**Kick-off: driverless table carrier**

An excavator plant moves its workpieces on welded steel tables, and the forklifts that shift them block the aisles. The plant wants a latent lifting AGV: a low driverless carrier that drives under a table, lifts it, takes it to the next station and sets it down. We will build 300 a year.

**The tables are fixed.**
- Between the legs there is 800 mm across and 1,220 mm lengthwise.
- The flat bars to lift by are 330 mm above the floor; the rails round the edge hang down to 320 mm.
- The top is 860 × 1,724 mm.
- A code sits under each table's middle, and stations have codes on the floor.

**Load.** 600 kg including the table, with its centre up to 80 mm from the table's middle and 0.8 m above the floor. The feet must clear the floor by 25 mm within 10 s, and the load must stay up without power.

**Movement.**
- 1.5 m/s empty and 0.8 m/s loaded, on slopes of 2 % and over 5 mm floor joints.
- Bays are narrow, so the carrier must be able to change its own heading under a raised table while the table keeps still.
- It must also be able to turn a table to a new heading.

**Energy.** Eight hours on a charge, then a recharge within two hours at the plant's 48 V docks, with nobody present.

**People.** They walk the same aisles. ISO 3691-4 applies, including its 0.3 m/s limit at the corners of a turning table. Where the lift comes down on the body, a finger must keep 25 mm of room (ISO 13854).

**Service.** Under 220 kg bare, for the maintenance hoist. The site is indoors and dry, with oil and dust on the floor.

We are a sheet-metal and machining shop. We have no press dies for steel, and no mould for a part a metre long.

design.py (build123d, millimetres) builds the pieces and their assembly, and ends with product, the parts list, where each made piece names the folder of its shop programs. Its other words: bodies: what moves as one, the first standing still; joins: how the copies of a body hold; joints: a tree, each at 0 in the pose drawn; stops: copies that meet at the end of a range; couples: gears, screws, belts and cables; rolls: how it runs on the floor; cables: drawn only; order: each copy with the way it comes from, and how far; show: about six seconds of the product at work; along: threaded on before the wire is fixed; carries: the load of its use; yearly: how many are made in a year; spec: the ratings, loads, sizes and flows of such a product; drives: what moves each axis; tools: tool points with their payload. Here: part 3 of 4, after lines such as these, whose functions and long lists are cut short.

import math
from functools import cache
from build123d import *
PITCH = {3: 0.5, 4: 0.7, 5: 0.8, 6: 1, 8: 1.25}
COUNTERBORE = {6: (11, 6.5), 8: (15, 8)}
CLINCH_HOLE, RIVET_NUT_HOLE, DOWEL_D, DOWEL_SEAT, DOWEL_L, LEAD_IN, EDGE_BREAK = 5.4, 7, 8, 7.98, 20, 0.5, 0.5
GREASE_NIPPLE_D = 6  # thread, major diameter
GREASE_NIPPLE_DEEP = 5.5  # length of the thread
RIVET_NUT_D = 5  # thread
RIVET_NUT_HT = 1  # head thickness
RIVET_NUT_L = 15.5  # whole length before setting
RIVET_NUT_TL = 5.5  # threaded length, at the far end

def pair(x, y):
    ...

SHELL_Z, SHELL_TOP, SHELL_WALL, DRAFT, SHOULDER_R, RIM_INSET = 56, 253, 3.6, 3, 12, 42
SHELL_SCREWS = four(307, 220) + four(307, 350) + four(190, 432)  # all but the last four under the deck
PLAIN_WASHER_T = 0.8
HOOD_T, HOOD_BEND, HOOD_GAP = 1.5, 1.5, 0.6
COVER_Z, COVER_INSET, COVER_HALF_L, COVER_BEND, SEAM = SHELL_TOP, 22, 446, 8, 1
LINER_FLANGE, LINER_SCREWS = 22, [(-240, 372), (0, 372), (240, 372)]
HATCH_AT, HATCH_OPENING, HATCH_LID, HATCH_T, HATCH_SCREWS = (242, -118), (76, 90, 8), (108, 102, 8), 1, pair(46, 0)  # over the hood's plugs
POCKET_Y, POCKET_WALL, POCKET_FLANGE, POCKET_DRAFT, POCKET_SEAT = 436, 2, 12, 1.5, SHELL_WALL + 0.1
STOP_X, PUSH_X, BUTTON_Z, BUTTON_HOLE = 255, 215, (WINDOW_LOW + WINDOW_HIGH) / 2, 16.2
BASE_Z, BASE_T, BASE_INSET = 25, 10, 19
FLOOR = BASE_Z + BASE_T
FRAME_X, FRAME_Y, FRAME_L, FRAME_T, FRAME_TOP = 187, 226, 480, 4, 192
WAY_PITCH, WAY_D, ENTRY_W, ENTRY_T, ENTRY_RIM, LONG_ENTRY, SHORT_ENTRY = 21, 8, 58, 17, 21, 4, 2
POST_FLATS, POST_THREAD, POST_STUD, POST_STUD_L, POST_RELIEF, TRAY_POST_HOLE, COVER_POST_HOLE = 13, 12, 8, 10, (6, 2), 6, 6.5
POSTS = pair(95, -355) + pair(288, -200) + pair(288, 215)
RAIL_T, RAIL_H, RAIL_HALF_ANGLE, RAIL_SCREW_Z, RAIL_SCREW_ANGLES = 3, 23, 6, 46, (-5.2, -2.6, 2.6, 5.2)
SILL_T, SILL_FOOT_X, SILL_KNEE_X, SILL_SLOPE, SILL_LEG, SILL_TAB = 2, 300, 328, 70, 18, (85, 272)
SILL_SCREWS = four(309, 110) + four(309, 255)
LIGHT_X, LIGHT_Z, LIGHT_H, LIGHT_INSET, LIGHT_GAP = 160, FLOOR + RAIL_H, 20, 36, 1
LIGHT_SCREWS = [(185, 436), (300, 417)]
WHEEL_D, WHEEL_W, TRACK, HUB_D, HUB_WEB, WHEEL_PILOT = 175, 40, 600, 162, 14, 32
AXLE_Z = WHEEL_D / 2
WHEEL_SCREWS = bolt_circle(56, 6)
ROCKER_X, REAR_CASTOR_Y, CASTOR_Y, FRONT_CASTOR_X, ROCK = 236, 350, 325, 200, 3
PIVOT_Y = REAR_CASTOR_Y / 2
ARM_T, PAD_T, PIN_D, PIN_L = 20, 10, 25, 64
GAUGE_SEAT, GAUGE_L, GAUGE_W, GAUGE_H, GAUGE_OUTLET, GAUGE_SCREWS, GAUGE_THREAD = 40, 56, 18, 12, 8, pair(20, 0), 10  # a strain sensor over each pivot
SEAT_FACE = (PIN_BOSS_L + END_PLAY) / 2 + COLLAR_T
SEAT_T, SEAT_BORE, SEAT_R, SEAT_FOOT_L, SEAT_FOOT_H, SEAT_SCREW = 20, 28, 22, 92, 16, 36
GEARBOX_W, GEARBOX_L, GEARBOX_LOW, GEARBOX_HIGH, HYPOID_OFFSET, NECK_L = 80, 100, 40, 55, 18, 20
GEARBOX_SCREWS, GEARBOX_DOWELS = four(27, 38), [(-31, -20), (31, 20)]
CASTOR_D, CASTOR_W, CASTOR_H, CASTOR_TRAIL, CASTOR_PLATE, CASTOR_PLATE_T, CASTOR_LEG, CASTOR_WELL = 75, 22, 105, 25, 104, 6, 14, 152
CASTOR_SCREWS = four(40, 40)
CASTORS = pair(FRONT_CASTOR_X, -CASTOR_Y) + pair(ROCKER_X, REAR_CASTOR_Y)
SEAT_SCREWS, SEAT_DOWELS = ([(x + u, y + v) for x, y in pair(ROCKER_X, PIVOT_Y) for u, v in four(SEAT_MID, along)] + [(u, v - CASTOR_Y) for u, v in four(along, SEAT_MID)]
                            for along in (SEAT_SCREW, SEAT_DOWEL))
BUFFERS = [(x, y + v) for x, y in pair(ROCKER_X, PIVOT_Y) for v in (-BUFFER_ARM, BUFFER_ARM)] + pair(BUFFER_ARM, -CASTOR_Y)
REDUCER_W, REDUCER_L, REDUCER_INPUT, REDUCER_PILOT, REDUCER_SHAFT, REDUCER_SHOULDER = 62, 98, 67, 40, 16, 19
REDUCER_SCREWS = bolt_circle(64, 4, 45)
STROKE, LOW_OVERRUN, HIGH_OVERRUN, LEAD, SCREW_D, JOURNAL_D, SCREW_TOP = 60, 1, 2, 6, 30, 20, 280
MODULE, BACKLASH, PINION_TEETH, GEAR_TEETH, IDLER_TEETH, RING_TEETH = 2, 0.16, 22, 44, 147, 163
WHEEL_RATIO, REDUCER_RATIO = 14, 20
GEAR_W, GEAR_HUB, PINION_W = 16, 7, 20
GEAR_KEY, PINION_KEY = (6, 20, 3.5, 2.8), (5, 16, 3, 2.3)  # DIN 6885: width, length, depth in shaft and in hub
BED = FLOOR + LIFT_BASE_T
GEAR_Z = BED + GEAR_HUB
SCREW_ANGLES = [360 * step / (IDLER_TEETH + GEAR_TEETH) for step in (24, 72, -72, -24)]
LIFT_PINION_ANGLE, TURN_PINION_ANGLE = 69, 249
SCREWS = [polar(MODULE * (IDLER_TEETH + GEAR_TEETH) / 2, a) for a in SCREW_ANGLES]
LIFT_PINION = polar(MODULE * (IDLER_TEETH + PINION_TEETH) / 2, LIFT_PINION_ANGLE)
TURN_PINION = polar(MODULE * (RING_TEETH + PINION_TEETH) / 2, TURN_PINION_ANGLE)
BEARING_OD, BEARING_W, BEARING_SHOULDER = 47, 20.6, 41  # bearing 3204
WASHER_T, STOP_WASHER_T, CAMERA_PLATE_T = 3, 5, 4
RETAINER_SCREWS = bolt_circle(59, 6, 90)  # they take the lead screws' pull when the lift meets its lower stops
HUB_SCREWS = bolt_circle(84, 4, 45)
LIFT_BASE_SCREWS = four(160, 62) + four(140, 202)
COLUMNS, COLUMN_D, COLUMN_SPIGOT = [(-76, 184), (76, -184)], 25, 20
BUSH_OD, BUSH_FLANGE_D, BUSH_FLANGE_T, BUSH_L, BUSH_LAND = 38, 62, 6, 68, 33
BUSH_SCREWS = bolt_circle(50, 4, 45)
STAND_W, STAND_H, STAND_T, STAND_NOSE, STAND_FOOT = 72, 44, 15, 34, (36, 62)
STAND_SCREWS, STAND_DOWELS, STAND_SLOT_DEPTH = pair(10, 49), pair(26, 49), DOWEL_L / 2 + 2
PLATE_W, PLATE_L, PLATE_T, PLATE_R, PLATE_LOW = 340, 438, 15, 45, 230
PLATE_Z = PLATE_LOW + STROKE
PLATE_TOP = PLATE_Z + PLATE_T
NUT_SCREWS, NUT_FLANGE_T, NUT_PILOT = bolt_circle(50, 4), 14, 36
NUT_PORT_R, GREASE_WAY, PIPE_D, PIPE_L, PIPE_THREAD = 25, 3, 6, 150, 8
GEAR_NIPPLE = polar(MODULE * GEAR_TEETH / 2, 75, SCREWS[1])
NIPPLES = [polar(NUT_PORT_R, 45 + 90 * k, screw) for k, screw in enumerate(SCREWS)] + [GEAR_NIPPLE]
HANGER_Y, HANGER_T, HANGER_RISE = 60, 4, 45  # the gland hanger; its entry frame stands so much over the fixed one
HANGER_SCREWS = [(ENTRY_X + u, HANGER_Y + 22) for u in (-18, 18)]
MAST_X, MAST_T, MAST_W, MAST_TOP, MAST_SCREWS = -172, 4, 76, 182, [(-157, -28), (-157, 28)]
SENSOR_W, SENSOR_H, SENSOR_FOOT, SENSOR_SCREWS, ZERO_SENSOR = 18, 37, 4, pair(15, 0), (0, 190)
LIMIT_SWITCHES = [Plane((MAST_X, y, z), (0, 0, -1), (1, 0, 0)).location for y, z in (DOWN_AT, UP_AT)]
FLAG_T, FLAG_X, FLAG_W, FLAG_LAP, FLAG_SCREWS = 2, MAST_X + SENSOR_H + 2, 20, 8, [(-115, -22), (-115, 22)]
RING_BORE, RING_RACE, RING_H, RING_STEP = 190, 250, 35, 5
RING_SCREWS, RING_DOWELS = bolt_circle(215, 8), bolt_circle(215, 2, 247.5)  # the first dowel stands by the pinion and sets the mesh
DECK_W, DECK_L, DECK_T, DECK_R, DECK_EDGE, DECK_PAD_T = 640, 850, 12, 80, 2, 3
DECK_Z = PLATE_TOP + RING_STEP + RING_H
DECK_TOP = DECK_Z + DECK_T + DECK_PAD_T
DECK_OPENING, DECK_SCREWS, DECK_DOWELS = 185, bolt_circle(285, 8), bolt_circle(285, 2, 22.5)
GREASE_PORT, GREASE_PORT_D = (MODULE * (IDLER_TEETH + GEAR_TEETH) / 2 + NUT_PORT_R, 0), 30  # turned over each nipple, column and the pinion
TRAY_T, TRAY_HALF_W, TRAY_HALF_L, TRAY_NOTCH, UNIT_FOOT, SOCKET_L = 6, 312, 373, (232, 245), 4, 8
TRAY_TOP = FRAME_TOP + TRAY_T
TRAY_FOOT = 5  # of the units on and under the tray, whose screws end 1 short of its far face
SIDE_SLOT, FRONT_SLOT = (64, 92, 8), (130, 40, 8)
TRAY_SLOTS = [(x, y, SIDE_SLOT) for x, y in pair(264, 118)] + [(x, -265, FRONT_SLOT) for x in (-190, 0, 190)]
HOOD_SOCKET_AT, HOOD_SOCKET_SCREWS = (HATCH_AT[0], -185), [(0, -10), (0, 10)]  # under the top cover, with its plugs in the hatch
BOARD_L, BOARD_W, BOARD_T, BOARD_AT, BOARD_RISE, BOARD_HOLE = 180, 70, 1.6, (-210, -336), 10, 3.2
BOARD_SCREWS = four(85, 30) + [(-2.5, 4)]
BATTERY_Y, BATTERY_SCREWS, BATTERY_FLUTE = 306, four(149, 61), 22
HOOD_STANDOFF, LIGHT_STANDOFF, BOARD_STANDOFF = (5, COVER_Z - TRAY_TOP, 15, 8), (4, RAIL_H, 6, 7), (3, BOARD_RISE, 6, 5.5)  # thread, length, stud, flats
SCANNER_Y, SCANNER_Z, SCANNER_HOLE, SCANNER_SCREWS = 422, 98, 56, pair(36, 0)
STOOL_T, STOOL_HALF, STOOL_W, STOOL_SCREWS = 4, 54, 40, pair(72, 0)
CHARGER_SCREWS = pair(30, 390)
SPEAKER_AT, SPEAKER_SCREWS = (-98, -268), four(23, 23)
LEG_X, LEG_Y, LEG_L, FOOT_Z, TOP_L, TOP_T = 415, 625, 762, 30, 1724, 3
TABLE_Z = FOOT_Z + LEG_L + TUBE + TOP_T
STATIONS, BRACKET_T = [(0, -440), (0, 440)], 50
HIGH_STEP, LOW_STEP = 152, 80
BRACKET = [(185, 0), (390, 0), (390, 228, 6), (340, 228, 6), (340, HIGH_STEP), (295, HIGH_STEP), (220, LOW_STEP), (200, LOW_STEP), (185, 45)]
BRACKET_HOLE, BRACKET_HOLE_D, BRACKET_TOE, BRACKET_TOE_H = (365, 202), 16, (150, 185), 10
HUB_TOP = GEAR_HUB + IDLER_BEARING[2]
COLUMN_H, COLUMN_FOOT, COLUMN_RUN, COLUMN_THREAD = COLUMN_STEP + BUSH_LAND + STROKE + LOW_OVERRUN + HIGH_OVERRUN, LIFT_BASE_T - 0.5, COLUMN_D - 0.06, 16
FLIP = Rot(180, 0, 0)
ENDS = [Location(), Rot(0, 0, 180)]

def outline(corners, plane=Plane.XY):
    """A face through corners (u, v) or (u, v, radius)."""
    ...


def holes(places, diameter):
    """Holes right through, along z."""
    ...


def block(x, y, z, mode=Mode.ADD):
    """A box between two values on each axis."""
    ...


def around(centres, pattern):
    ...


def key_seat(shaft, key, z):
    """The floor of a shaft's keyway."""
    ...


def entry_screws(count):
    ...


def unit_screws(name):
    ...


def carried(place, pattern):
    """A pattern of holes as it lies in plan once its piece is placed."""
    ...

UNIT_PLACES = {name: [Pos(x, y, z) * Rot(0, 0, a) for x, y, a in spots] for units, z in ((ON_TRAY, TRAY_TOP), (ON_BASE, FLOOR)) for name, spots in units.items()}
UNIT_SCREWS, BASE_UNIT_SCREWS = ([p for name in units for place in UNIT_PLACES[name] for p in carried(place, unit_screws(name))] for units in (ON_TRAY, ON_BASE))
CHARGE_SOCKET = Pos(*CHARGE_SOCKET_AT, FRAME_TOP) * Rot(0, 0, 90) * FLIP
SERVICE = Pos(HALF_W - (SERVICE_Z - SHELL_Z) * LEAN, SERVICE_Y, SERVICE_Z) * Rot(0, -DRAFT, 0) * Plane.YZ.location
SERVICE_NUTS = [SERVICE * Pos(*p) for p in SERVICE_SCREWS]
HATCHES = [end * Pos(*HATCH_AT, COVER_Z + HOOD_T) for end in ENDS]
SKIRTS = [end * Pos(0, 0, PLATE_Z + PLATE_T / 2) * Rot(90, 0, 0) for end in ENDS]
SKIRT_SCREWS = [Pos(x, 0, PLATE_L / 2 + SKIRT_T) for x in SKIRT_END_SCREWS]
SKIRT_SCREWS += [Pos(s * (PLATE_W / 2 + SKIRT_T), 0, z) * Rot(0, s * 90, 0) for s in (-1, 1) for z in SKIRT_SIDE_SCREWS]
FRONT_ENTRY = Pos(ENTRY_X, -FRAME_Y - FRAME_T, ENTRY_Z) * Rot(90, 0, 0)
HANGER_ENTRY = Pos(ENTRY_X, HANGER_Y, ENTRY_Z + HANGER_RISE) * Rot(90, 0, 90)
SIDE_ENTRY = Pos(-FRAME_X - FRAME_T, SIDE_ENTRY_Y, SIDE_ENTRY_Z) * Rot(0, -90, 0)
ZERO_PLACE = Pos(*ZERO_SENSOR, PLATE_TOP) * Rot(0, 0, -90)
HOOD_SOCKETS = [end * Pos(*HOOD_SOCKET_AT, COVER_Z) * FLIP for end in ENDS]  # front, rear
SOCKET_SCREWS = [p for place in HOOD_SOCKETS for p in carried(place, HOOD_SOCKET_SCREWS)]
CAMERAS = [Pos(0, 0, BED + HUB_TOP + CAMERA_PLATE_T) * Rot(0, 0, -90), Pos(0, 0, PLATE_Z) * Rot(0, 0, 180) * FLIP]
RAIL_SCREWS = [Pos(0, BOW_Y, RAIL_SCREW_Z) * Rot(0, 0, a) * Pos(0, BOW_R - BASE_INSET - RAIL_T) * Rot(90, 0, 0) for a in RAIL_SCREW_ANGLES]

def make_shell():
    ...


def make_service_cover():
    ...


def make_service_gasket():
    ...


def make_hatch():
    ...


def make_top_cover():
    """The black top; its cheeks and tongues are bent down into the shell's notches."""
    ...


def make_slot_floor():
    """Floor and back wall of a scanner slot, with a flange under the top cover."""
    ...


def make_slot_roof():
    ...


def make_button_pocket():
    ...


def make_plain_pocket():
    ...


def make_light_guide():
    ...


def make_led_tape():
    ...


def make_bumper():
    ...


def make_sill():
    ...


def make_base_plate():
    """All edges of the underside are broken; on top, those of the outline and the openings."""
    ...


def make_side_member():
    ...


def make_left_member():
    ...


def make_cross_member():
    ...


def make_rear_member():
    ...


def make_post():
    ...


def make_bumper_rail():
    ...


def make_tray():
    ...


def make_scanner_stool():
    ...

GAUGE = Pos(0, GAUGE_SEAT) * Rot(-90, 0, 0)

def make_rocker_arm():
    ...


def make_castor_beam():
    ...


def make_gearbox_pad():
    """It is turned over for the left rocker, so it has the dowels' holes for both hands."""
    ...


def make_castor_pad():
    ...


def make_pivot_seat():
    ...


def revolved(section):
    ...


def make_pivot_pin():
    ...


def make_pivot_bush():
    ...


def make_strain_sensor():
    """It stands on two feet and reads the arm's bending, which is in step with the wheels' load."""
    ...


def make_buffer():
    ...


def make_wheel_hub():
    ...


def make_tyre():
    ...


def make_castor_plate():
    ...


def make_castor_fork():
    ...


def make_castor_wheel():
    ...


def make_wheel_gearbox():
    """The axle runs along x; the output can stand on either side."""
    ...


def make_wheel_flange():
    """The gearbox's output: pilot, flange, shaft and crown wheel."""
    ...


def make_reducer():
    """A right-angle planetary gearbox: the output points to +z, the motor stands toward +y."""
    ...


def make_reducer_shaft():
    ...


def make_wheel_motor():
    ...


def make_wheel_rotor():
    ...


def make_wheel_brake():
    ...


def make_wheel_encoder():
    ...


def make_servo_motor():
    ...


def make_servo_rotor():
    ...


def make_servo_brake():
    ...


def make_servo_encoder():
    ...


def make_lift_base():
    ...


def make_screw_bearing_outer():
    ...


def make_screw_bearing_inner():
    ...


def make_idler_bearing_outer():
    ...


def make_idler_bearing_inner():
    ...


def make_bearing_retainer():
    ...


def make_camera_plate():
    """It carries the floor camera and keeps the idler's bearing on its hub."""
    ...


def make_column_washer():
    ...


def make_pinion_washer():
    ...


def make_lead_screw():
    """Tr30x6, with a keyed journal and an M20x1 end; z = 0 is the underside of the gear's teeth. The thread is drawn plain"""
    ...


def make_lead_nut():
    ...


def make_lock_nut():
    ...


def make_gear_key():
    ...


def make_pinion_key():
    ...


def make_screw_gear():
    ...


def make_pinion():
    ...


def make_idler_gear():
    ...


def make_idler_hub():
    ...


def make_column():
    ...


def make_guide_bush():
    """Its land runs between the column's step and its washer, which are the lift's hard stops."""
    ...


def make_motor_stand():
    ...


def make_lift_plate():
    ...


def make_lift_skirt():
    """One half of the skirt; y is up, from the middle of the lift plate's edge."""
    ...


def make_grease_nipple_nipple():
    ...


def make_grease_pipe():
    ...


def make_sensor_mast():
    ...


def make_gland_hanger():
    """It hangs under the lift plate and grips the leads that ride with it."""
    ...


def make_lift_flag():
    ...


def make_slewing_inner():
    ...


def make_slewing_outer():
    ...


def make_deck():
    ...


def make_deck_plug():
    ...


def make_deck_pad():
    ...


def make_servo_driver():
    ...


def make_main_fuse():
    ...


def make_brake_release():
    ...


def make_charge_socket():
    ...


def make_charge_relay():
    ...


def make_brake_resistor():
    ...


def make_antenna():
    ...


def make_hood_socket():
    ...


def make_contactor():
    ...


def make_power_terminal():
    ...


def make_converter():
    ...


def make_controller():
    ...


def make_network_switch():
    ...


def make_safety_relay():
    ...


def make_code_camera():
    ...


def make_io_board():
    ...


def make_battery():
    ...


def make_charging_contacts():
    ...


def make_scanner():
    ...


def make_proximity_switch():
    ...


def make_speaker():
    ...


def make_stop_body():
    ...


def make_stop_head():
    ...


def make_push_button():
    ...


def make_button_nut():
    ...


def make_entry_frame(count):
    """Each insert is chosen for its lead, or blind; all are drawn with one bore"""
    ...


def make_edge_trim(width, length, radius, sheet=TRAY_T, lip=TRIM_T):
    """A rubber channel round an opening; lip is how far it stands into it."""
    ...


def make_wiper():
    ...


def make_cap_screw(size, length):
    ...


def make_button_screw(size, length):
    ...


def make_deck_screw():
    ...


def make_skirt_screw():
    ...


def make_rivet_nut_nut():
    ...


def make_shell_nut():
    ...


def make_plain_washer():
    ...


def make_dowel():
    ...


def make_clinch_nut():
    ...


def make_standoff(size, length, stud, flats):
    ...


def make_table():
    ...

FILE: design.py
def make_ring_bracket():
    with BuildPart() as bracket:
        extrude(outline(BRACKET), BRACKET_T / 2, both=True)
        holes([BRACKET_HOLE], BRACKET_HOLE_D)
        block(BRACKET_TOE, (0, BRACKET_TOE_H), (-BRACKET_T / 2, BRACKET_T / 2))
        with BuildSketch(Plane.XZ.offset(-BRACKET_TOE_H)):  # the head of the toe's M10 bolt
            with Locations((sum(BRACKET_TOE) / 2, 0)):
                RegularPolygon(8, 6, major_radius=False)
        extrude(amount=-6.4)
    return bracket.part


def make_large_ring():
    return revolved([(305, 0, 2), (335, 0, 2), (335, 60, 2), (305, 60, 2)])


def make_small_ring():
    return revolved([(185, 0, 2), (215, 0, 2), (215, 45, 2), (185, 45, 2)])


# ---------------------------------------------------------------- Places

def at(places, z, turned=Location()):
    return [Pos(x, y, z) * turned for x, y in places]


def on(frames, places):
    """Each of places in each of frames."""
    return [frame * place for frame in frames for place in places]


def placed(piece, places):
    return [place * piece for place in places]


def meshing(direction, wheel_teeth, teeth):
    """The angle at which a gear meshes with a central wheel that has a tooth on +x."""
    return direction + 180 + (direction * wheel_teeth - 180) / teeth


CORNERS = [Pos(0, 0, LIGHT_Z + LIGHT_H / 2) * Rot(*r) for r in ((0, 0, 180), (180, 0, 0), (0, 180, 0), (0, 0, 0))]
LIGHT_POSTS = [p for corner in CORNERS for p in carried(corner, LIGHT_SCREWS)]
PIVOTS = [Plane((x, y, AXLE_Z), (0, 1, 0), (1, 0, 0)).location for x, y in pair(ROCKER_X, PIVOT_Y)] + [Pos(0, -CASTOR_Y, AXLE_Z) * Rot(90, 0, 0)]
SEATS = on(PIVOTS, [Rot(0, a, 0) * Pos(0, 0, SEAT_FACE) for a in (0, 180)])
GEARBOXES = at(pair(ROCKER_X, 0), AXLE_Z)
GEARBOX_PADS = [GEARBOXES[0] * Pos(0, 0, GEARBOX_HIGH + PAD_T) * Rot(0, 180, 0), GEARBOXES[1] * Pos(0, 0, GEARBOX_HIGH)]
WHEEL_MOTORS = on(GEARBOXES, [Pos(0, -GEARBOX_L / 2 - NECK_L, HYPOID_OFFSET) * Rot(90, 0, 0)])
WHEELS = [Pos(s * (TRACK - WHEEL_W) / 2, 0, AXLE_Z) * Rot(0, s * 90, 0) for s in (-1, 1)]
SWIVELS = at(CASTORS, CASTOR_H)
CASTOR_WHEELS = at(around(CASTORS, pair((CASTOR_LEG + CASTOR_W) / 2 + 0.2, CASTOR_TRAIL)), CASTOR_D / 2, Rot(0, 90, 0))
SPINDLES = [Pos(*p, GEAR_Z) * Rot(0, 0, meshing(a, IDLER_TEETH, GEAR_TEETH) % (360 / GEAR_TEETH)) for p, a in zip(SCREWS, SCREW_ANGLES)]
REDUCERS = [Pos(*LIFT_PINION, BED + STAND_H) * FLIP, Pos(*TURN_PINION, PLATE_Z)]  # lift, deck
OUTPUTS = [REDUCERS[0] * Rot(0, 0, -meshing(LIFT_PINION_ANGLE, IDLER_TEETH, PINION_TEETH)), REDUCERS[1] * Rot(0, 0, meshing(TURN_PINION_ANGLE, RING_TEETH, PINION_TEETH))]
SERVOS = on(REDUCERS, [Pos(0, REDUCER_W / 2 + NECK_L, -REDUCER_INPUT) * Rot(-90, 0, 0)])

GEAR_KEYS = on(SPINDLES, [key_seat(JOURNAL_D, GEAR_KEY, (GEAR_W - GEAR_HUB) / 2).location])
PINION_KEYS = on(OUTPUTS, [key_seat(REDUCER_SHAFT, PINION_KEY, REDUCER_SHOULDER + PINION_W / 2).location])
COLUMN_ENDS = at(COLUMNS, FLOOR, FLIP) + at(COLUMNS, BED + COLUMN_H)
SWITCHES = LIMIT_SWITCHES + [ZERO_PLACE]  # down, up, deck zero
SCANNERS = on(ENDS, [Pos(0, SCANNER_Y, SCANNER_Z)])  # rear, front
STOPS, PUSHES = (on(ENDS, [Pos(x, -POCKET_Y, BUTTON_Z) * Rot(90, 0, 0)]) for x in (STOP_X, PUSH_X))  # front, rear
ENTRY_SCREWS = [screw for entry, count in ((FRONT_ENTRY, LONG_ENTRY), (SIDE_ENTRY, SHORT_ENTRY), (HANGER_ENTRY, SHORT_ENTRY))
                for screw in on([entry], at(entry_screws(count), -FRAME_T, FLIP))]
GAUGES = on(PIVOTS, [GAUGE])
BATTERY = Pos(0, BATTERY_Y, FLOOR)
BOARD = Pos(*BOARD_AT, TRAY_TOP + BOARD_RISE)
ALONG, ACROSS = Plane.XZ.location, Plane.YZ.location

if __name__ == "__main__":
    assembly = Compound(children=[
        Pos(0, 0, BASE_Z) * make_base_plate(),  # Base plate-1
        Pos(FRAME_X, 0, FLOOR) * ACROSS * make_side_member(),  # Side member-1
        ENDS[1] * Pos(FRAME_X, 0, FLOOR) * ACROSS * make_left_member(),  # Left member-1
        Pos(0, -FRAME_Y, FLOOR) * ALONG * make_cross_member(),  # Cross member-1
        ENDS[1] * Pos(0, -FRAME_Y, FLOOR) * ALONG * make_rear_member(),  # Rear member-1
        *placed(make_post(), at(POSTS, FRAME_TOP)),  # Post
        *placed(make_bumper_rail(), ENDS),  # Bumper rail
        *placed(make_bumper(), ENDS),  # Bumper
        *placed(make_button_screw(5, 10), on(ENDS, RAIL_SCREWS)),  # Bumper screw
        *placed(make_sill(), ENDS),  # Sill
        *placed(make_button_screw(5, 10), at(SILL_SCREWS, FLOOR + SILL_T)),  # Sill screw
        *placed(make_buffer(), at(BUFFERS, FLOOR)),  # Buffer

        *placed(make_rocker_arm(), PIVOTS[:2]),  # Rocker arm
        PIVOTS[2] * make_castor_beam(),  # Castor beam-1
        *placed(make_gearbox_pad(), GEARBOX_PADS),  # Gearbox pad
        *placed(make_castor_pad(), SWIVELS),  # Castor pad
        *placed(make_pivot_pin(), PIVOTS),  # Pivot pin
        *placed(make_pivot_seat(), SEATS),  # Pivot seat
        *placed(make_pivot_bush(), SEATS),  # Pivot bush
        *placed(make_cap_screw(8, 25), at(SEAT_SCREWS, FLOOR + SEAT_FOOT_H)),  # Seat screw
        *placed(make_dowel(), at(SEAT_DOWELS, BASE_Z)),  # Seat dowel
        *placed(make_strain_sensor(), GAUGES),  # Strain sensor
        *placed(make_cap_screw(5, 20), on(GAUGES, at(GAUGE_SCREWS, GAUGE_H))),  # Strain sensor screw
        *placed(make_castor_plate(), SWIVELS),  # Castor plate
        *placed(make_castor_fork(), SWIVELS),  # Castor fork
        *placed(make_castor_wheel(), CASTOR_WHEELS),  # Castor wheel
        *placed(make_cap_screw(8, 16), on(SWIVELS, at(CASTOR_SCREWS, -CASTOR_PLATE_T, FLIP))),  # Castor screw
        *placed(make_wheel_gearbox(), GEARBOXES),  # Wheel gearbox
        *placed(make_wheel_flange(), WHEELS),  # Wheel flange
        *placed(make_wheel_motor(), WHEEL_MOTORS),  # Wheel motor
        *placed(make_wheel_rotor(), WHEEL_MOTORS),  # Wheel rotor
        *placed(make_wheel_brake(), WHEEL_MOTORS),  # Wheel brake
        *placed(make_wheel_encoder(), WHEEL_MOTORS),  # Wheel encoder
        *placed(make_cap_screw(8, 25), on(GEARBOXES, at(GEARBOX_SCREWS, GEARBOX_HIGH + PAD_T))),  # Gearbox screw
        *placed(make_dowel(), on(GEARBOXES, at(GEARBOX_DOWELS, GEARBOX_HIGH - DOWEL_L / 2))),  # Gearbox dowel
        *placed(make_wheel_hub(), WHEELS),  # Wheel hub
        *placed(make_tyre(), WHEELS),  # Tyre
        *placed(make_cap_screw(8, 25), on(WHEELS, at(WHEEL_SCREWS, HUB_WEB))),  # Wheel screw

        Pos(0, 0, BED) * make_lift_base(),  # Lift base-1
        *placed(make_cap_screw(8, 25), at(LIFT_BASE_SCREWS, BED - COUNTERBORE[8][1])),  # Lift base screw
        *placed(make_screw_bearing_outer(), at(SCREWS, BED - BEARING_W)),  # Screw bearing outer
        *placed(make_screw_bearing_inner(), at(SCREWS, BED - BEARING_W)),  # Screw bearing inner
        *placed(make_bearing_retainer(), at(SCREWS, BED)),  # Bearing retainer
        *placed(make_button_screw(4, 12), at(around(SCREWS, RETAINER_SCREWS), BED + WASHER_T)),  # Retainer screw
        *placed(make_lead_screw(), SPINDLES),  # Lead screw
        *placed(make_lead_nut(), [Pos(*p, PLATE_Z) * Rot(0, 0, 90 * k) for k, p in enumerate(SCREWS)]),  # Lead nut
        *placed(make_screw_gear(), SPINDLES),  # Screw gear
        *placed(make_gear_key(), GEAR_KEYS),  # Gear key
        *placed(make_lock_nut(), at(SCREWS, BED - BEARING_W)),  # Lock nut
        Pos(0, 0, BED) * make_idler_hub(),  # Idler hub-1
        Pos(0, 0, GEAR_Z) * make_idler_bearing_inner(),  # Idler bearing inner-1
        Pos(0, 0, GEAR_Z) * make_idler_bearing_outer(),  # Idler bearing outer-1
        Pos(0, 0, GEAR_Z) * make_idler_gear(),  # Idler gear-1
        Pos(0, 0, BED + HUB_TOP) * make_camera_plate(),  # Camera plate-1
        *placed(make_cap_screw(6, 35), at(HUB_SCREWS, BED + HUB_TOP + CAMERA_PLATE_T)),  # Hub screw
        *placed(make_column(), at(COLUMNS, BED)),  # Column
        *placed(make_column_washer(), COLUMN_ENDS),  # Column washer
        *placed(make_button_screw(8, 16), on(COLUMN_ENDS, [Pos(0, 0, STOP_WASHER_T)])),  # Column screw
        Pos(*LIFT_PINION, BED + STAND_H) * make_motor_stand(),  # Motor stand-1
        *placed(make_cap_screw(8, 60), at(around([LIFT_PINION], STAND_SCREWS), BED + STAND_H)),  # Stand screw
        *placed(make_dowel(), at(around([LIFT_PINION], STAND_DOWELS), BED - DOWEL_L / 2)),  # Stand dowel
        *placed(make_reducer(), REDUCERS),  # Reducer
        *placed(make_reducer_shaft(), OUTPUTS),  # Reducer shaft
        *placed(make_servo_motor(), SERVOS),  # Servo motor
        *placed(make_servo_rotor(), SERVOS),  # Servo rotor
        *placed(make_servo_brake(), SERVOS),  # Servo brake
        *placed(make_servo_encoder(), SERVOS),  # Servo encoder
        *placed(make_cap_screw(6, 20), on(REDUCERS, at(REDUCER_SCREWS, PLATE_T - COUNTERBORE[6][1]))),  # Reducer screw
        *placed(make_pinion(), on(OUTPUTS, [Pos(0, 0, REDUCER_SHOULDER)])),  # Pinion
        *placed(make_pinion_key(), PINION_KEYS),  # Pinion key
        *placed(make_pinion_washer(), on(OUTPUTS, [Pos(0, 0, REDUCER_SHOULDER + PINION_W)])),  # Pinion washer
        *placed(make_button_screw(5, 12), on(OUTPUTS, [Pos(0, 0, REDUCER_SHOULDER + PINION_W + WASHER_T)])),  # Pinion screw
        Pos(0, 0, PLATE_TOP) * make_lift_plate(),  # Lift plate-1
        *placed(make_cap_screw(6, 25), at(around(SCREWS, NUT_SCREWS), PLATE_TOP)),  # Nut screw
        *placed(make_grease_nipple_nipple(), at(NIPPLES, PLATE_TOP)),  # Grease nipple
        Pos(*GEAR_NIPPLE, PLATE_Z + PIPE_THREAD - PIPE_L) * make_grease_pipe(),  # Grease pipe-1
        *placed(make_lift_skirt(), SKIRTS),  # Lift skirt
        *placed(make_skirt_screw(), on(SKIRTS, SKIRT_SCREWS)),  # Skirt screw
        *placed(make_guide_bush(), at(COLUMNS, PLATE_TOP)),  # Guide bush
        *placed(make_cap_screw(5, 20), at(around(COLUMNS, BUSH_SCREWS), PLATE_TOP + BUSH_FLANGE_T)),  # Bush screw
        Location() * make_sensor_mast(),  # Sensor mast-1
        *placed(make_button_screw(5, 12), at(MAST_SCREWS, BED + MAST_T)),  # Mast screw
        *placed(make_proximity_switch(), SWITCHES),  # Proximity switch
        *placed(make_cap_screw(4, 8), on(SWITCHES[:2], at(SENSOR_SCREWS, SENSOR_FOOT))),  # Switch screw
        *placed(make_cap_screw(4, 10), on(SWITCHES[2:], at(SENSOR_SCREWS, SENSOR_FOOT))),  # Zero switch screw
        Pos(0, 0, PLATE_Z) * make_lift_flag(),  # Lift flag-1
        *placed(make_plain_washer(), at(FLAG_SCREWS, PLATE_Z - FLAG_T, FLIP)),  # Flag washer
        *placed(make_cap_screw(4, 10), at(FLAG_SCREWS, PLATE_Z - FLAG_T - PLAIN_WASHER_T, FLIP)),  # Flag screw
        Location() * make_gland_hanger(),  # Gland hanger-1
        *placed(make_cap_screw(4, 12), at(HANGER_SCREWS, PLATE_Z - HANGER_T, FLIP)),  # Hanger screw
        *placed(make_code_camera(), CAMERAS),  # Code camera
        *placed(make_cap_screw(4, 10), on(CAMERAS[1:], at(unit_screws("Code camera"), UNIT_FOOT))),  # Deck camera screw
        *placed(make_cap_screw(4, 8), on(CAMERAS[:1], at(unit_screws("Code camera"), UNIT_FOOT))),  # Floor camera screw

        Pos(0, 0, PLATE_TOP) * make_slewing_inner(),  # Slewing inner-1
        Pos(0, 0, PLATE_TOP) * make_slewing_outer(),  # Slewing outer-1
        *placed(make_cap_screw(8, 40), at(RING_SCREWS, PLATE_TOP + RING_H - COUNTERBORE[8][1])),  # Ring screw
        *placed(make_dowel(), at(RING_DOWELS, PLATE_TOP - DOWEL_L / 2)),  # Ring dowel
        Pos(0, 0, DECK_Z + DECK_T) * make_deck(),  # Deck-1
        *placed(make_deck_screw(), at(DECK_SCREWS, DECK_Z + DECK_T)),  # Deck screw
        *placed(make_dowel(), at(DECK_DOWELS, DECK_Z - DOWEL_L / 2)),  # Deck dowel
        *placed(make_deck_pad(), on(ENDS, [Pos(0, 0, DECK_Z + DECK_T)])),  # Deck pad
        Pos(*GREASE_PORT, DECK_Z + DECK_T) * make_deck_plug(),  # Deck plug-1

        Pos(0, 0, FRAME_TOP) * make_tray(),  # Tray-1
        *placed(make_edge_trim(*SIDE_SLOT), [Pos(x, y, FRAME_TOP) for x, y, size in TRAY_SLOTS if size == SIDE_SLOT]),  # Side slot trim
        *placed(make_edge_trim(*FRONT_SLOT), [Pos(x, y, FRAME_TOP) for x, y, size in TRAY_SLOTS if size == FRONT_SLOT]),  # Front slot trim
        FRONT_ENTRY * make_entry_frame(LONG_ENTRY),  # Long entry frame-1
        *placed(make_entry_frame(SHORT_ENTRY), [SIDE_ENTRY, HANGER_ENTRY]),  # Short entry frame
        *placed(make_button_screw(5, 16), ENTRY_SCREWS),  # Entry screw
        *placed(make_standoff(*HOOD_STANDOFF), at(POSTS, TRAY_TOP)),  # Hood standoff
        *placed(make_servo_driver(), UNIT_PLACES["Servo driver"]),  # Servo driver
        *placed(make_main_fuse(), UNIT_PLACES["Main fuse"]),  # Main fuse
        *placed(make_contactor(), UNIT_PLACES["Contactor"]),  # Contactor
        *placed(make_power_terminal(), UNIT_PLACES["Power terminal"]),  # Power terminal
        *placed(make_converter(), UNIT_PLACES["Converter"]),  # Converter
        *placed(make_controller(), UNIT_PLACES["Controller"]),  # Controller
        *placed(make_network_switch(), UNIT_PLACES["Network switch"]),  # Network switch
        *placed(make_safety_relay(), UNIT_PLACES["Safety relay"]),  # Safety relay
        *placed(make_cap_screw(4, 10), at(UNIT_SCREWS, TRAY_TOP + TRAY_FOOT)),  # Unit screw
        CHARGE_SOCKET * make_charge_socket(),  # Charge socket-1
        *placed(make_cap_screw(4, 10), on([CHARGE_SOCKET], at(unit_screws("Charge socket"), TRAY_FOOT))),  # Charge socket screw
        *placed(make_brake_release(), UNIT_PLACES["Brake release"]),  # Brake release
        *placed(make_brake_resistor(), UNIT_PLACES["Brake resistor"]),  # Brake resistor
        *placed(make_charge_relay(), UNIT_PLACES["Charge relay"]),  # Charge relay
        *placed(make_antenna(), UNIT_PLACES["Antenna"]),  # Antenna
        *placed(make_cap_screw(4, 12), at(BASE_UNIT_SCREWS, FLOOR + UNIT_FOOT)),  # Base unit screw
        BOARD * make_io_board(),  # IO board-1
        *placed(make_standoff(*BOARD_STANDOFF), on([BOARD], at(BOARD_SCREWS, -BOARD_RISE))),  # Board standoff
        *placed(make_cap_screw(3, 6), on([BOARD], at(BOARD_SCREWS, BOARD_T))),  # Board screw
        BATTERY * make_battery(),  # Battery-1
        *placed(make_cap_screw(6, 12), on([BATTERY], at(BATTERY_SCREWS, 4))),  # Battery screw
        Location() * make_charging_contacts(),  # Charging contacts-1
        *placed(make_button_screw(5, 10), at(CHARGER_SCREWS, FLOOR + UNIT_FOOT)),  # Contacts screw
        *placed(make_scanner_stool(), on(ENDS, [Pos(0, SCANNER_Y)])),  # Scanner stool
        *placed(make_button_screw(5, 10), on(ENDS, at(around([(0, SCANNER_Y)], STOOL_SCREWS), FLOOR + STOOL_T))),  # Stool screw
        *placed(make_scanner(), SCANNERS),  # Scanner
        *placed(make_cap_screw(4, 8), on(SCANNERS, at(SCANNER_SCREWS, SENSOR_FOOT))),  # Scanner screw
        Pos(*SPEAKER_AT, FLOOR) * make_speaker(),  # Speaker-1
        *placed(make_cap_screw(4, 10), at(around([SPEAKER_AT], SPEAKER_SCREWS), FLOOR + UNIT_FOOT)),  # Speaker screw
        *placed(make_standoff(*LIGHT_STANDOFF), at(LIGHT_POSTS, FLOOR)),  # Light standoff
        *placed(make_light_guide(), CORNERS),  # Light guide
        *placed(make_led_tape(), CORNERS),  # LED tape
        *placed(make_button_screw(4, 25), at(LIGHT_POSTS, LIGHT_Z + LIGHT_H)),  # Light screw

        Location() * make_shell(),  # Shell-1
        Location() * make_top_cover(),  # Top cover-1
        *placed(make_slot_floor(), ENDS),  # Slot floor
        *placed(make_slot_roof(), ENDS),  # Slot roof
        *placed(make_clinch_nut(), on(ENDS, at(LINER_SCREWS, COVER_Z - HOOD_T, FLIP))),  # Clinch nut
        *placed(make_button_screw(4, 6), on(ENDS, at(LINER_SCREWS, COVER_Z + HOOD_T))),  # Liner screw
        *placed(make_button_screw(4, 12), at(SHELL_SCREWS, COVER_Z + HOOD_T)),  # Shell screw
        *placed(make_plain_washer(), at(SHELL_SCREWS, SHELL_TOP - SHELL_WALL, FLIP)),  # Shell washer
        *placed(make_shell_nut(), at(SHELL_SCREWS, SHELL_TOP - SHELL_WALL - PLAIN_WASHER_T, FLIP)),  # Shell nut
        *placed(make_button_screw(5, 10), at(POSTS, COVER_Z + HOOD_T)),  # Hood screw
        Pos(0, 0, COVER_Z) * make_wiper(),  # Wiper-1
        *placed(make_hatch(), HATCHES),  # Hatch
        *placed(make_clinch_nut(), on(HATCHES, at(HATCH_SCREWS, -HOOD_T, FLIP))),  # Hatch nut
        *placed(make_button_screw(4, 6), on(HATCHES, at(HATCH_SCREWS, HATCH_T))),  # Hatch screw
        *placed(make_rivet_nut_nut(), SERVICE_NUTS),  # Rivet nut
        SERVICE * make_service_gasket(),  # Service gasket-1
        SERVICE * Pos(0, 0, RIVET_NUT_HT) * make_service_cover(),  # Service cover-1
        *placed(make_button_screw(5, 16), on(SERVICE_NUTS, [Pos(0, 0, RIVET_NUT_HT + HOOD_T)])),  # Service screw
        *placed(make_hood_socket(), HOOD_SOCKETS),  # Hood socket
        *placed(make_button_screw(4, 8), at(SOCKET_SCREWS, COVER_Z + HOOD_T)),  # Hood socket screw
        *placed(make_button_pocket(), ENDS),  # Button pocket
        *placed(make_plain_pocket(), ENDS),  # Plain pocket
        *placed(make_stop_body(), STOPS),  # Stop button body
        *placed(make_stop_head(), STOPS),  # Stop button head
        PUSHES[0] * make_push_button(),  # Reset button-1
        PUSHES[1] * make_push_button(),  # Power switch-1
        *placed(make_button_nut(), on(STOPS + PUSHES, [Pos(0, 0, -POCKET_WALL)])),  # Button nut

        Location() * make_table(),  # Table-1
        *placed(make_ring_bracket(), on(at(STATIONS, TABLE_Z), [Rot(0, 0, 90 * k) * ALONG for k in range(4)])),  # Ring bracket
        Pos(*STATIONS[0], TABLE_Z + HIGH_STEP) * make_large_ring(),  # Large ring-1
        Pos(*STATIONS[1], TABLE_Z + LOW_STEP) * make_small_ring(),  # Small ring-1
    ])


# ---------------------------------------------------------------- Pieces

STEEL, SHEET, ALUMINIUM = "mild steel S235", "steel DC01", "aluminium 6061-T6"
RED, BLACK, WHITE = "#c20f2c", "black paint", "#e2e0dc paint"
WHEEL_DRIVE = "servo gearmotor 48 V 750 W, 2.4 N m at 3000 rpm, with brake, safety encoder and sealed 14:1 hypoid gearbox"
SMALL_DRIVE = "servo gearmotor 48 V 400 W, 1.27 N m at 3000 rpm, with brake, absolute multi-turn safety encoder and 20:1 right-angle planetary gearbox"
CASTOR = "twin-wheel plate castor 75 x 22, polyurethane, 300 kg"
LEAD_SCREW = "lead screw Tr30x6, rolled, with machined end and bronze flange nut with grease way, in matched sets with the thread timed to the keyway within 0.05 mm"
SLEWING_RING = "sealed four-point slewing ring bearing 190 x 330 x 40, 163 teeth module 2"
STOP_BUTTON = "mushroom emergency stop switch M16 with yellow collar, 2 NC, 24 V 3 A"
BEARING_3204 = "double-row angular contact ball bearing 3204-2RS, 20 x 47 x 20.6"
BEARING_6820 = "sealed deep groove ball bearing 6820-2RS, clearance C3"
TABLE = "the plant's welded transport table with its ring fixtures"


def made(material, finish, *names, **more):
    return {name: {"folder": name.lower().replace(" ", "_"), "material": material, "finish": finish, **more} for name in names}


def bought(name, material, finish, grams, threads=None, **more):
    return {"bought": name, "material": material, "finish": finish, "grams": grams, **({"threads": threads} if threads else {}), **more}


def standard(name, *pieces):
    return {piece: {"bought": name} for piece in pieces}


def thread(size, place, depth, pitch=None, male=False):
    """A thread that runs into -z of place."""
    return {"male": male, "d": size, "pitch": pitch or PITCH[size], "from": list(place.position), "to": list((place * Pos(0, 0, -depth)).position)}


def tapped(size, places, z, depth):
    return [thread(size, place, depth) for place in at(places, z)]


def bought_standoff(size, length, stud, flats):
    threads = [thread(size, Location(), stud, male=True), thread(size, Pos(0, 0, length), 2 * size)]
    return bought(f"male-female hexagon standoff M{size} x {length:g} + {stud}, steel", "zinc steel", "zinc steel", round(0.0065 * flats * flats * length), threads)


PIECES = {
    **made("structural steel S355", BLACK, "Base plate", threads=tapped(POST_STUD, POSTS, BASE_T, BASE_T)),
    **made(STEEL, BLACK, "Side member", "Left member", "Cross member", "Rear member", "Bumper rail"),
    **made("free-cutting steel 11SMnPb30", "zinc steel", "Post", threads=[thread(POST_STUD, Pos(0, 0, FLOOR - FRAME_TOP), POST_STUD_L, male=True), thread(5, Location(), POST_THREAD)]),
    **made(STEEL, "zinc steel", "Grease pipe", threads=[thread(PIPE_D, Pos(0, 0, PIPE_L), PIPE_THREAD, male=True)]),
    **made(STEEL, "dark grey paint", "Gearbox pad", "Castor pad"),
    **made("structural steel S355", "dark grey paint", "Rocker arm", "Castor beam"),
    **made(SHEET, BLACK, "Top cover", "Slot floor", "Slot roof", "Hatch"),
    **made(SHEET, RED + " paint", "Sill", "Service cover"),
    **made(SHEET, "zinc steel", "Lift flag"),
    **made(STEEL, "zinc steel", "Scanner stool", "Sensor mast", "Gland hanger", "Bearing retainer", "Camera plate", "Pinion washer"),
    **made("wear steel 450 HB", "blackened steel", "Column washer"),
    **made(ALUMINIUM, "aluminium", "Pivot seat", "Lift base", "Idler hub", "Motor stand", "Tray"),
    **made(ALUMINIUM, "aluminium", "Lift plate", threads=tapped(PIPE_D, NIPPLES, 0, PLATE_T)),
    **made("aluminium 5052-H32", BLACK, "Lift skirt"),
    **made(ALUMINIUM, BLACK, "Deck", "Wheel hub"),
    **made("steel C45", "blackened steel", "Screw gear", "Idler gear", "Pinion"),
    **made("alloy steel 42CrMo4", "ground steel", "Pivot pin", "Column"),
    **made("phosphor bronze", "bronze", "Guide bush"),
    **made("TPU", "#2a2a2a plastic", "Tyre"),
    **made("rubber NBR", "black rubber", "Deck pad"),
    **made("foam", "black rubber", "Service gasket"),
    **made("ABS", RED + " plastic", "Shell"),
    **made("ABS", "black plastic", "Button pocket", "Plain pocket"),
    **made("acrylic", "#7dffe0 plastic", "Light guide"),
    **made("FR4", "green", "IO board"),
    "Table": bought(TABLE, "steel", WHITE, 68000, prop=True),
    "Ring bracket": bought(TABLE, "nylon", "#ecebe8 plastic", 1500, prop=True),
    "Large ring": bought("workpiece: forged ring 670 x 60", "steel", "#141416 paint", 29000, prop=True),
    "Small ring": bought("workpiece: forged ring 430 x 45", "steel", "#141416 paint", 13000, prop=True),
    "Bumper": bought("pressure-sensitive safety edge 30 x 31 on a curved aluminium carrier, 3 mm to switch, 8.2 kilohm, 24 V", "rubber EPDM", "black rubber", 850, [thread(5, p * Pos(0, 0, -RAIL_T), 10) for p in RAIL_SCREWS]),
    "Buffer": bought("stop buffer 40 x 10, polyurethane rubber 90 Shore A, 5 kN a mm, with stud M8 x 10", "polyurethane rubber", "black rubber", 32, [thread(8, Location(), BASE_T, male=True)]),
    "Pivot bush": bought("PTFE-lined plain bush with collar, 25/28/35 x 16.5", "mild steel strip with sintered bronze and PTFE lining", "tin-plated steel", 19),
    "Castor plate": bought(CASTOR, "zinc steel", "zinc steel", 650),
    "Castor fork": bought(CASTOR, "zinc steel", "zinc steel", 550),
    "Castor wheel": bought(CASTOR, "polyurethane on nylon", "#3a3a3a plastic", 140),
    "Wheel gearbox": bought(WHEEL_DRIVE, "aluminium", "aluminium", 2300, tapped(8, GEARBOX_SCREWS, GEARBOX_HIGH, 18)),
    "Wheel flange": bought(WHEEL_DRIVE, "steel", "bright steel", 1300, tapped(8, WHEEL_SCREWS, 0, 14)),
    "Wheel motor": bought(WHEEL_DRIVE, "aluminium", BLACK, 1900),
    "Wheel rotor": bought(WHEEL_DRIVE, "steel", "bright steel", 850),
    "Wheel brake": bought(WHEEL_DRIVE, "steel", "dark grey paint", 700),
    "Wheel encoder": bought(WHEEL_DRIVE, "aluminium", BLACK, 220),
    "Reducer": bought(SMALL_DRIVE, "aluminium", "aluminium", 1100, tapped(6, REDUCER_SCREWS, 0, 14)),
    "Reducer shaft": bought(SMALL_DRIVE, "steel", "bright steel", 600, tapped(5, [(0, 0)], REDUCER_SHOULDER + PINION_W - 0.5, 12)),
    "Servo motor": bought(SMALL_DRIVE, "aluminium", BLACK, 850),
    "Servo rotor": bought(SMALL_DRIVE, "steel", "bright steel", 400),
    "Servo brake": bought(SMALL_DRIVE, "steel", "dark grey paint", 400),
    "Servo encoder": bought(SMALL_DRIVE, "aluminium", BLACK, 130),
    "Screw bearing outer": bought(BEARING_3204, "bearing steel", "ground steel", 85),
    "Screw bearing inner": bought(BEARING_3204, "bearing steel", "ground steel", 75),
    "Idler bearing outer": bought(BEARING_6820, "bearing steel", "ground steel", 142),
    "Idler bearing inner": bought(BEARING_6820, "bearing steel", "ground steel", 165),
    "Lead screw": bought(LEAD_SCREW, "steel C45", "bright steel", 1010, [thread(JOURNAL_D, Pos(0, 0, 2 - GEAR_HUB - BEARING_W), 10, 1, male=True)]),
    "Lead nut": bought(LEAD_SCREW, "bronze", "bronze", 400, tapped(6, NUT_SCREWS, 0, NUT_FLANGE_T)),
    "Lock nut": bought("slotted round nut KM4, M20x1", "steel", "blackened steel", 19, [thread(JOURNAL_D, Location(), 6, 1)]),

    "Gear key": bought("parallel key DIN6885 A 6 x 6 x 20, steel C45", "steel C45", "bright steel", 5.3),
    "Pinion key": bought("parallel key DIN6885 A 5 x 5 x 16, steel C45", "steel C45", "bright steel", 2.9),
    "Slewing inner": bought(SLEWING_RING, "bearing steel", "ground steel", 5700),
    "Slewing outer": bought(SLEWING_RING, "bearing steel", "blackened steel", 7800, tapped(8, DECK_SCREWS, RING_STEP + RING_H, 18)),
    "Proximity switch": bought("inductive safety switch PL d, 18 mm block, 5 mm on all metals, 24 V 20 mA, two self-tested outputs, with straight M8 plug", "PBT", "#e0a020 plastic", 40),
    "Strain sensor": bought("bolt-on strain sensor with amplifier, 250 microstrain, 0 to 10 V, 24 V 10 mA, with lead and plug", "stainless steel 304", "stainless steel", 60),
    "Code camera": bought("code reading camera with ring light, Ethernet with 24 V 3 W supply", "aluminium", "#2b4fa0 paint", 130),
    "Servo driver": bought("two-axis servo driver 48 V, 20 A and 60 A peak an axis, CANopen, with two-channel safe torque off, safe brake outputs and brake chopper", "aluminium", "dark grey paint", 650),
    "Main fuse": bought("battery isolator switch 150 A with fuses 60 A, 30 A and 5 A, 58 V", "PA6-GF30", "#c03020 plastic", 190),
    "Contactor": bought("DC safety contactor 48 V 150 A with precharge and mirror contact, coil 24 V 4 W", "PA6-GF30", "black plastic", 350),
    "Power terminal": bought("power distribution terminal block 48 V 150 A, two ways fused at 40 A", "PA6-GF30", "grey plastic", 130),
    "Charge relay": bought("DC relay 58 V 40 A, two poles, normally open, coil 24 V 2 W", "PA6-GF30", "black plastic", 110),
    "Charge socket": bought("touch-safe two-pole charging socket 58 V 50 A in a screw-on housing", "PA6-GF30", "grey plastic", 70),
    "Brake resistor": bought("aluminium-clad braking resistor 3.3 ohm 100 W, 1 kJ a stop, with thermal cut-out", "aluminium", "aluminium", 110),
    "Brake release": bought("brake release box 24 V 2 A with spring-return key switch, two outputs, two-channel enable input and protected back-up supply", "PA6", "#e8c820 plastic", 120),
    "Antenna": bought("WLAN rod antenna 2.4 and 5 GHz on a screw foot, RP-SMA", "ABS", "black plastic", 25),
    "Hood socket": bought("plug coupler, two ways of four poles, 60 V 3 A", "PA6", "black plastic", 30, [thread(4, place, 8) for place in at(HOOD_SOCKET_SCREWS, 0, FLIP)]),
    "Converter": bought("DC-DC converter 48 V to 24 V 150 W", "aluminium", "aluminium", 330),
    "Controller": bought("fanless navigation controller 24 V 20 W with inertial sensor, WLAN and two CAN ports", "aluminium", "#30507a paint", 750),
    "Network switch": bought("Ethernet switch, five ports, 24 V 3 W, with passive supply", "aluminium", "grey paint", 200),
    "Safety relay": bought("programmable safety controller PL e, 24 V 5 W, with two-channel, safety edge and four encoder inputs and delayed outputs", "PA6", "#e8c820 plastic", 310),
    "Battery": bought("lithium iron phosphate battery 48 V 36 Ah, 16 cells, 1840 Wh, with BMS protection, thermistor, CAN, on/off input, "
                      "normally closed charge contact and wake on charge", "steel", "#24466e paint", 17000),
    "Charging contacts": bought("dock charging contact block 58 V 30 A, two poles and a pilot contact", "PA6-GF30", "black plastic", 380),
    "Scanner": bought("safety laser scanner, 270 degrees, 24 V 4 W, Ethernet, two safety outputs and inputs for 32 field sets", "aluminium", "#1f6fb0 paint", 300),
    "Speaker": bought("warning sounder 56 x 56, 24 V 1 W", "ABS", "black plastic", 70),
    "LED tape": bought("green LED tape 24 V 2 W, self-adhesive, with plug", "silicone", "#20e0a0 plastic", 10),
    "Stop button body": bought(STOP_BUTTON, "PA6", "#e8c820 plastic", 12, [thread(16, Location(), 10, 1, male=True)]),
    "Stop button head": bought(STOP_BUTTON, "PA6", "red plastic", 6),
    "Reset button": bought("momentary push switch M16 with lit ring, 24 V 3 A", "stainless steel 304", "stainless steel", 16, [thread(16, Location(), 15, 1, male=True)]),
    "Power switch": bought("latching push switch M16 with lit ring, 48 V 1 A", "stainless steel 304", "stainless steel", 16, [thread(16, Location(), 15, 1, male=True)]),
    **{name: bought(f"rubber edge trim for {TRAY_T} mm sheet, cut to {length}", "rubber EPDM", "black rubber", round(0.024 * length))
       for name, length in (("Side slot trim", 300), ("Front slot trim", 325))},
    "Wiper": bought("rubber edge trim with flocked wiper lip for 1.5 mm sheet, cut to 1520", "rubber EPDM", "black rubber", 38),
    **{name: bought(f"split cable entry frame with {2 * count} slit rubber inserts, strain relief and M5 brass bushes", "PA6", "black plastic", grams, tapped(5, entry_screws(count), ENTRY_T, ENTRY_T))
       for name, count, grams in (("Long entry frame", LONG_ENTRY, 105), ("Short entry frame", SHORT_ENTRY, 70))},
    "Deck plug": bought("push-in rubber blanking plug for a 30 mm hole", "rubber NBR", "black rubber", 12),
    "Grease nipple": bought("grease nipple M6, DIN 71412 A, straight", "zinc steel", "zinc steel", 3.1, [thread(GREASE_NIPPLE_D, Location(), GREASE_NIPPLE_DEEP, male=True)]),
    "Rivet nut": bought("blind rivet nut M5, flat head, sheet 3-5.5, steel", "zinc steel", "zinc steel", 2.21,
                        [thread(RIVET_NUT_D, Pos(0, 0, RIVET_NUT_HT - RIVET_NUT_L + RIVET_NUT_TL), RIVET_NUT_TL)]),
    "Button nut": bought("panel nut M16x1", "brass", "nickel", 3, [thread(16, Location(), 4, 1)]),
    "Hood standoff": bought_standoff(*HOOD_STANDOFF),
    "Light standoff": bought_standoff(*LIGHT_STANDOFF),
    "Board standoff": bought_standoff(*BOARD_STANDOFF),
    **standard("ISO4762 M3x6", "Board screw"),
    **standard("ISO4762 M4x8", "Scanner screw", "Floor camera screw", "Switch screw"),
    **standard("ISO4762 M4x10", "Flag screw", "Deck camera screw", "Speaker screw", "Zero switch screw", "Unit screw", "Charge socket screw"),
    **standard("ISO4762 M4x12", "Hanger screw", "Base unit screw"),
    **standard("ISO4762 M5x20", "Strain sensor screw", "Bush screw"),
    **standard("ISO4762 M6x12", "Battery screw"),
    **standard("ISO4762 M6x20", "Reducer screw"),
    **standard("ISO4762 M6x25", "Nut screw"),
    **standard("ISO4762 M6x35", "Hub screw"),
    **standard("ISO4762 M8x16", "Castor screw"),
    **standard("ISO4762 M8x25", "Seat screw", "Gearbox screw", "Wheel screw", "Lift base screw"),
    **standard("ISO4762 M8x40", "Ring screw"),
    **standard("ISO4762 M8x60", "Stand screw"),
    **standard("ISO7380 M4x6", "Liner screw", "Hatch screw"),
    **standard("ISO7380 M4x8", "Hood socket screw"),
    **standard("ISO10511 M4", "Shell nut"),
    **standard("ISO7089 M4", "Shell washer", "Flag washer"),
    **standard("ISO7380 M4x12", "Retainer screw", "Shell screw"),
    **standard("ISO7380 M4x25", "Light screw"),
    **standard("ISO7380 M5x10", "Bumper screw", "Sill screw", "Contacts screw", "Stool screw", "Hood screw"),
    **standard("ISO7380 M5x12", "Pinion screw", "Mast screw"),
    **standard("ISO7380 M5x16", "Entry screw", "Service screw"),
    **standard("ISO7380 M8x16", "Column screw"),
    **standard("ISO10642 M3x10", "Skirt screw"),
    **standard("ISO10642 M8x25", "Deck screw"),
    **standard("ISO2338 8x20", "Stand dowel", "Ring dowel", "Deck dowel", "Seat dowel", "Gearbox dowel"),
    **standard("CLINCH M4", "Clinch nut", "Hatch nut"),
}


# ---------------------------------------------------------------- Bodies, joints and joins

def every(name, count):
    return [f"{name}-{k + 1}" for k in range(count)]


def batch(name, count, k):
    """The k-th set of count copies."""
    return every(name, count * k)[-count:]


def nth(k, *names):
    return [f"{name}-{k}" for name in names]


def hinge(name, parent, centre, axis, **more):
    return {"name": name, "type": "hinge", "on": parent, "moves": name, "at": list(centre), "axis": list(axis), **more}


def joined(copies, other, how):
    return [[copy, other, how] for copy in copies]


X, Y, Z = Vector(1, 0, 0), Vector(0, 1, 0), Vector(0, 0, 1)
SIDES = {1: "left", 2: "right"}
CASTOR_NAMES = {1: "front left", 2: "front right", 3: "rear left", 4: "rear right"}
CASTOR_CARRIERS = {1: "beam", 2: "beam", 3: "left rocker", 4: "right rocker"}
WHEEL_CASE = ("Wheel gearbox", "Wheel motor", "Wheel brake", "Wheel encoder")
SERVO_CASE = ("Reducer", "Servo motor", "Servo brake", "Servo encoder")
PINION_SET = ("Reducer shaft", "Pinion", "Pinion key", "Pinion washer", "Pinion screw")
SIDE_WALLS, END_WALLS = nth(1, "Side member", "Left member"), nth(1, "Cross member", "Rear member")

BODIES = {
    "chassis": ["Base plate-1"],
    "beam": ["Castor beam-1", "Pivot pin-3", "Strain sensor-3"] + batch("Strain sensor screw", 2, 3),
    "lift": nth(1, "Lift plate", "Slewing inner", "Lift flag", "Gland hanger", "Grease pipe") + nth(2, *SERVO_CASE, "Code camera", "Short entry frame") + ["Proximity switch-3"] + every("Lead nut", 4) + every("Nut screw", 16)
    + every("Guide bush", 2) + every("Bush screw", 8) + every("Ring screw", 8) + every("Ring dowel", 2) + every("Flag washer", 2) + every("Flag screw", 2) + every("Deck camera screw", 2)
    + batch("Reducer screw", 4, 2) + every("Zero switch screw", 2) + every("Hanger screw", 2) + batch("Entry screw", 4, 3)
    + every("Lift skirt", 2) + every("Skirt screw", 12) + every("Grease nipple", 5),
    "deck": nth(1, "Deck", "Slewing outer", "Deck plug") + every("Deck screw", 8) + every("Deck dowel", 2) + every("Deck pad", 2),
    "idler": nth(1, "Idler gear", "Idler bearing outer"),
    "lift pinion": nth(1, *PINION_SET), "lift rotor": ["Servo rotor-1"],
    "deck pinion": nth(2, *PINION_SET), "deck rotor": ["Servo rotor-2"],
    "table": nth(1, "Table", "Large ring", "Small ring") + every("Ring bracket", 8),
}
JOINTS = [
    {"name": "lift", "type": "slide", "on": "chassis", "moves": "lift", "at": [*COLUMNS[0], PLATE_TOP - BUSH_L + BUSH_LAND / 2], "axis": list(Z), "range": [-STROKE, 0]},
    hinge("deck", "lift", (0, 0, PLATE_TOP + RING_H / 2), Z),
    # The table only lies on the deck; it stands on its own legs once the deck has sunk halfway.
    {"name": "table", "type": "slide", "on": "deck", "moves": "table", "at": [0, 0, DECK_TOP], "axis": list(Z), "range": [0, STROKE - FOOT_Z], "loose": True},
    # Beam and rockers have no drive: the floor sets them, between rubber buffers.
    hinge("beam", "chassis", PIVOTS[2].position, Y, range=[-ROCK, ROCK], holds_by="load"),
    hinge("idler", "chassis", (0, 0, GEAR_Z), Z),
    hinge("lift pinion", "chassis", REDUCERS[0].position, Z), hinge("lift rotor", "chassis", SERVOS[0].position, Y),
    hinge("deck pinion", "lift", REDUCERS[1].position, Z), hinge("deck rotor", "lift", SERVOS[1].position, Y),
]
STOPS_MET = [{"joint": "beam", "at": a, "between": ["Castor beam-1", f"Buffer-{k}"]} for a, k in ((-ROCK, 5), (ROCK, 6))]
COUPLES = [
    {"follows": "screw 1", "drive": "lift", "ratio": -360 / LEAD, "between": ["Lead screw-1", "Lead nut-1"], "unit": True},
    {"follows": "idler", "drive": "screw 1", "ratio": -GEAR_TEETH / IDLER_TEETH, "between": ["Idler gear-1", "Screw gear-1"]},
    *[{"follows": f"screw {k}", "drive": "idler", "ratio": -IDLER_TEETH / GEAR_TEETH, "between": [f"Screw gear-{k}", "Idler gear-1"]} for k in (2, 3, 4)],
    {"follows": "lift pinion", "drive": "idler", "ratio": -IDLER_TEETH / PINION_TEETH, "between": ["Pinion-1", "Idler gear-1"]},
    {"follows": "lift rotor", "drive": "lift pinion", "ratio": REDUCER_RATIO, "between": ["Servo rotor-1", "Reducer shaft-1"], "unit": True},
    {"follows": "deck pinion", "drive": "deck", "ratio": -RING_TEETH / PINION_TEETH, "between": ["Pinion-2", "Slewing outer-1"]},
    {"follows": "deck rotor", "drive": "deck pinion", "ratio": REDUCER_RATIO, "between": ["Servo rotor-2", "Reducer shaft-2"], "unit": True},
]
# Empty it travels at 2 m/s, and speeds up and brakes at 1 m/s2; off the lift's down switch, at 1 m/s and 0.5 m/s2.
# The deck's 60 degrees a second are for the bare deck and for holding a table still while the chassis turns; a table itself is turned at 17.
DRIVES = [
    {"joint": "lift", "by": ["Servo motor-1", "Servo rotor-1"], "rated": 12000, "peak": 20000, "speed": 7.5, "brake": True},
    {"joint": "deck", "by": ["Servo motor-2", "Servo rotor-2"], "rated": 150, "peak": 300, "speed": 60, "brake": True},
]
JOINS = [
    *joined(SIDE_WALLS + END_WALLS + every("Bumper rail", 2), "Base plate-1", "weld"),  # MAG fillets
    *[join for wall in END_WALLS for join in joined(SIDE_WALLS, wall, "weld")],
    *joined(every("Castor pad", 2), "Castor beam-1", "weld"), ["Pivot pin-3", "Castor beam-1", "press"],
    *[[*nth(k, "Pivot bush", "Pivot seat"), "press"] for k in range(1, 7)],
    ["Idler bearing outer-1", "Idler gear-1", "press"],
    *joined(every("Stand dowel", 2), "Lift base-1", "press"), *joined(every("Ring dowel", 2), "Slewing inner-1", "press"), *joined(every("Deck dowel", 2), "Slewing outer-1", "press"),
    *joined(every("Seat dowel", 12), "Base plate-1", "press"), *joined(every("Deck pad", 2), "Deck-1", "glue"),
    *[[*nth(k, "LED tape", "Light guide"), "glue"] for k in range(1, 5)],
    *[[*nth(k, "Slot roof", "Slot floor"), "weld"] for k in (1, 2)],  # spot welds
    *[join for k in (1, 2) for join in joined(batch("Clinch nut", 3, k), f"Slot floor-{k}", "press")],
    *joined(every("Button pocket", 2) + every("Plain pocket", 2) + ["Service gasket-1"], "Shell-1", "glue"),
    *joined(every("Hatch nut", 4), "Top cover-1", "press"), *joined(every("Rivet nut", 4), "Shell-1", "crimp"), ["Deck plug-1", "Deck-1", "press"],
    *[[ring, bracket, "rests"] for k, ring in ((1, "Large ring-1"), (2, "Small ring-1")) for bracket in batch("Ring bracket", 4, k)],
]
for k, side in SIDES.items():
    rocker, wheel, rotor = f"{side} rocker", f"{side} wheel", f"{side} rotor"
    BODIES[rocker] = nth(k, "Rocker arm", "Gearbox pad", "Pivot pin", "Strain sensor", *WHEEL_CASE) + batch("Gearbox screw", 4, k) + batch("Gearbox dowel", 2, k) + batch("Strain sensor screw", 2, k)
    BODIES[wheel] = nth(k, "Wheel flange", "Wheel hub", "Tyre") + batch("Wheel screw", 6, k)
    BODIES[rotor] = nth(k, "Wheel rotor")
    JOINTS += [hinge(rocker, "chassis", PIVOTS[k - 1].position, X, range=[-ROCK, ROCK], holds_by="load"),
               hinge(wheel, rocker, WHEELS[k - 1].position, X), hinge(rotor, rocker, WHEEL_MOTORS[k - 1].position, Y)]
    STOPS_MET += [{"joint": rocker, "at": a, "between": [f"Rocker arm-{k}", buffer]} for a, buffer in zip((ROCK, -ROCK), batch("Buffer", 2, k))]
    COUPLES.append({"follows": rotor, "drive": wheel, "ratio": WHEEL_RATIO, "between": nth(k, "Wheel rotor", "Wheel flange"), "unit": True})
    DRIVES.append({"joint": wheel, "by": nth(k, "Wheel motor", "Wheel rotor"), "rated": 30, "peak": 90, "speed": 1285, "brake": True})
    JOINS += joined([f"Gearbox pad-{k}", f"Castor pad-{k + 2}"], f"Rocker arm-{k}", "weld") + [[*nth(k, "Pivot pin", "Rocker arm"), "press"], [*nth(k, "Tyre", "Wheel hub"), "overmould"]]
    JOINS += joined(batch("Gearbox dowel", 2, k), f"Gearbox pad-{k}", "press")
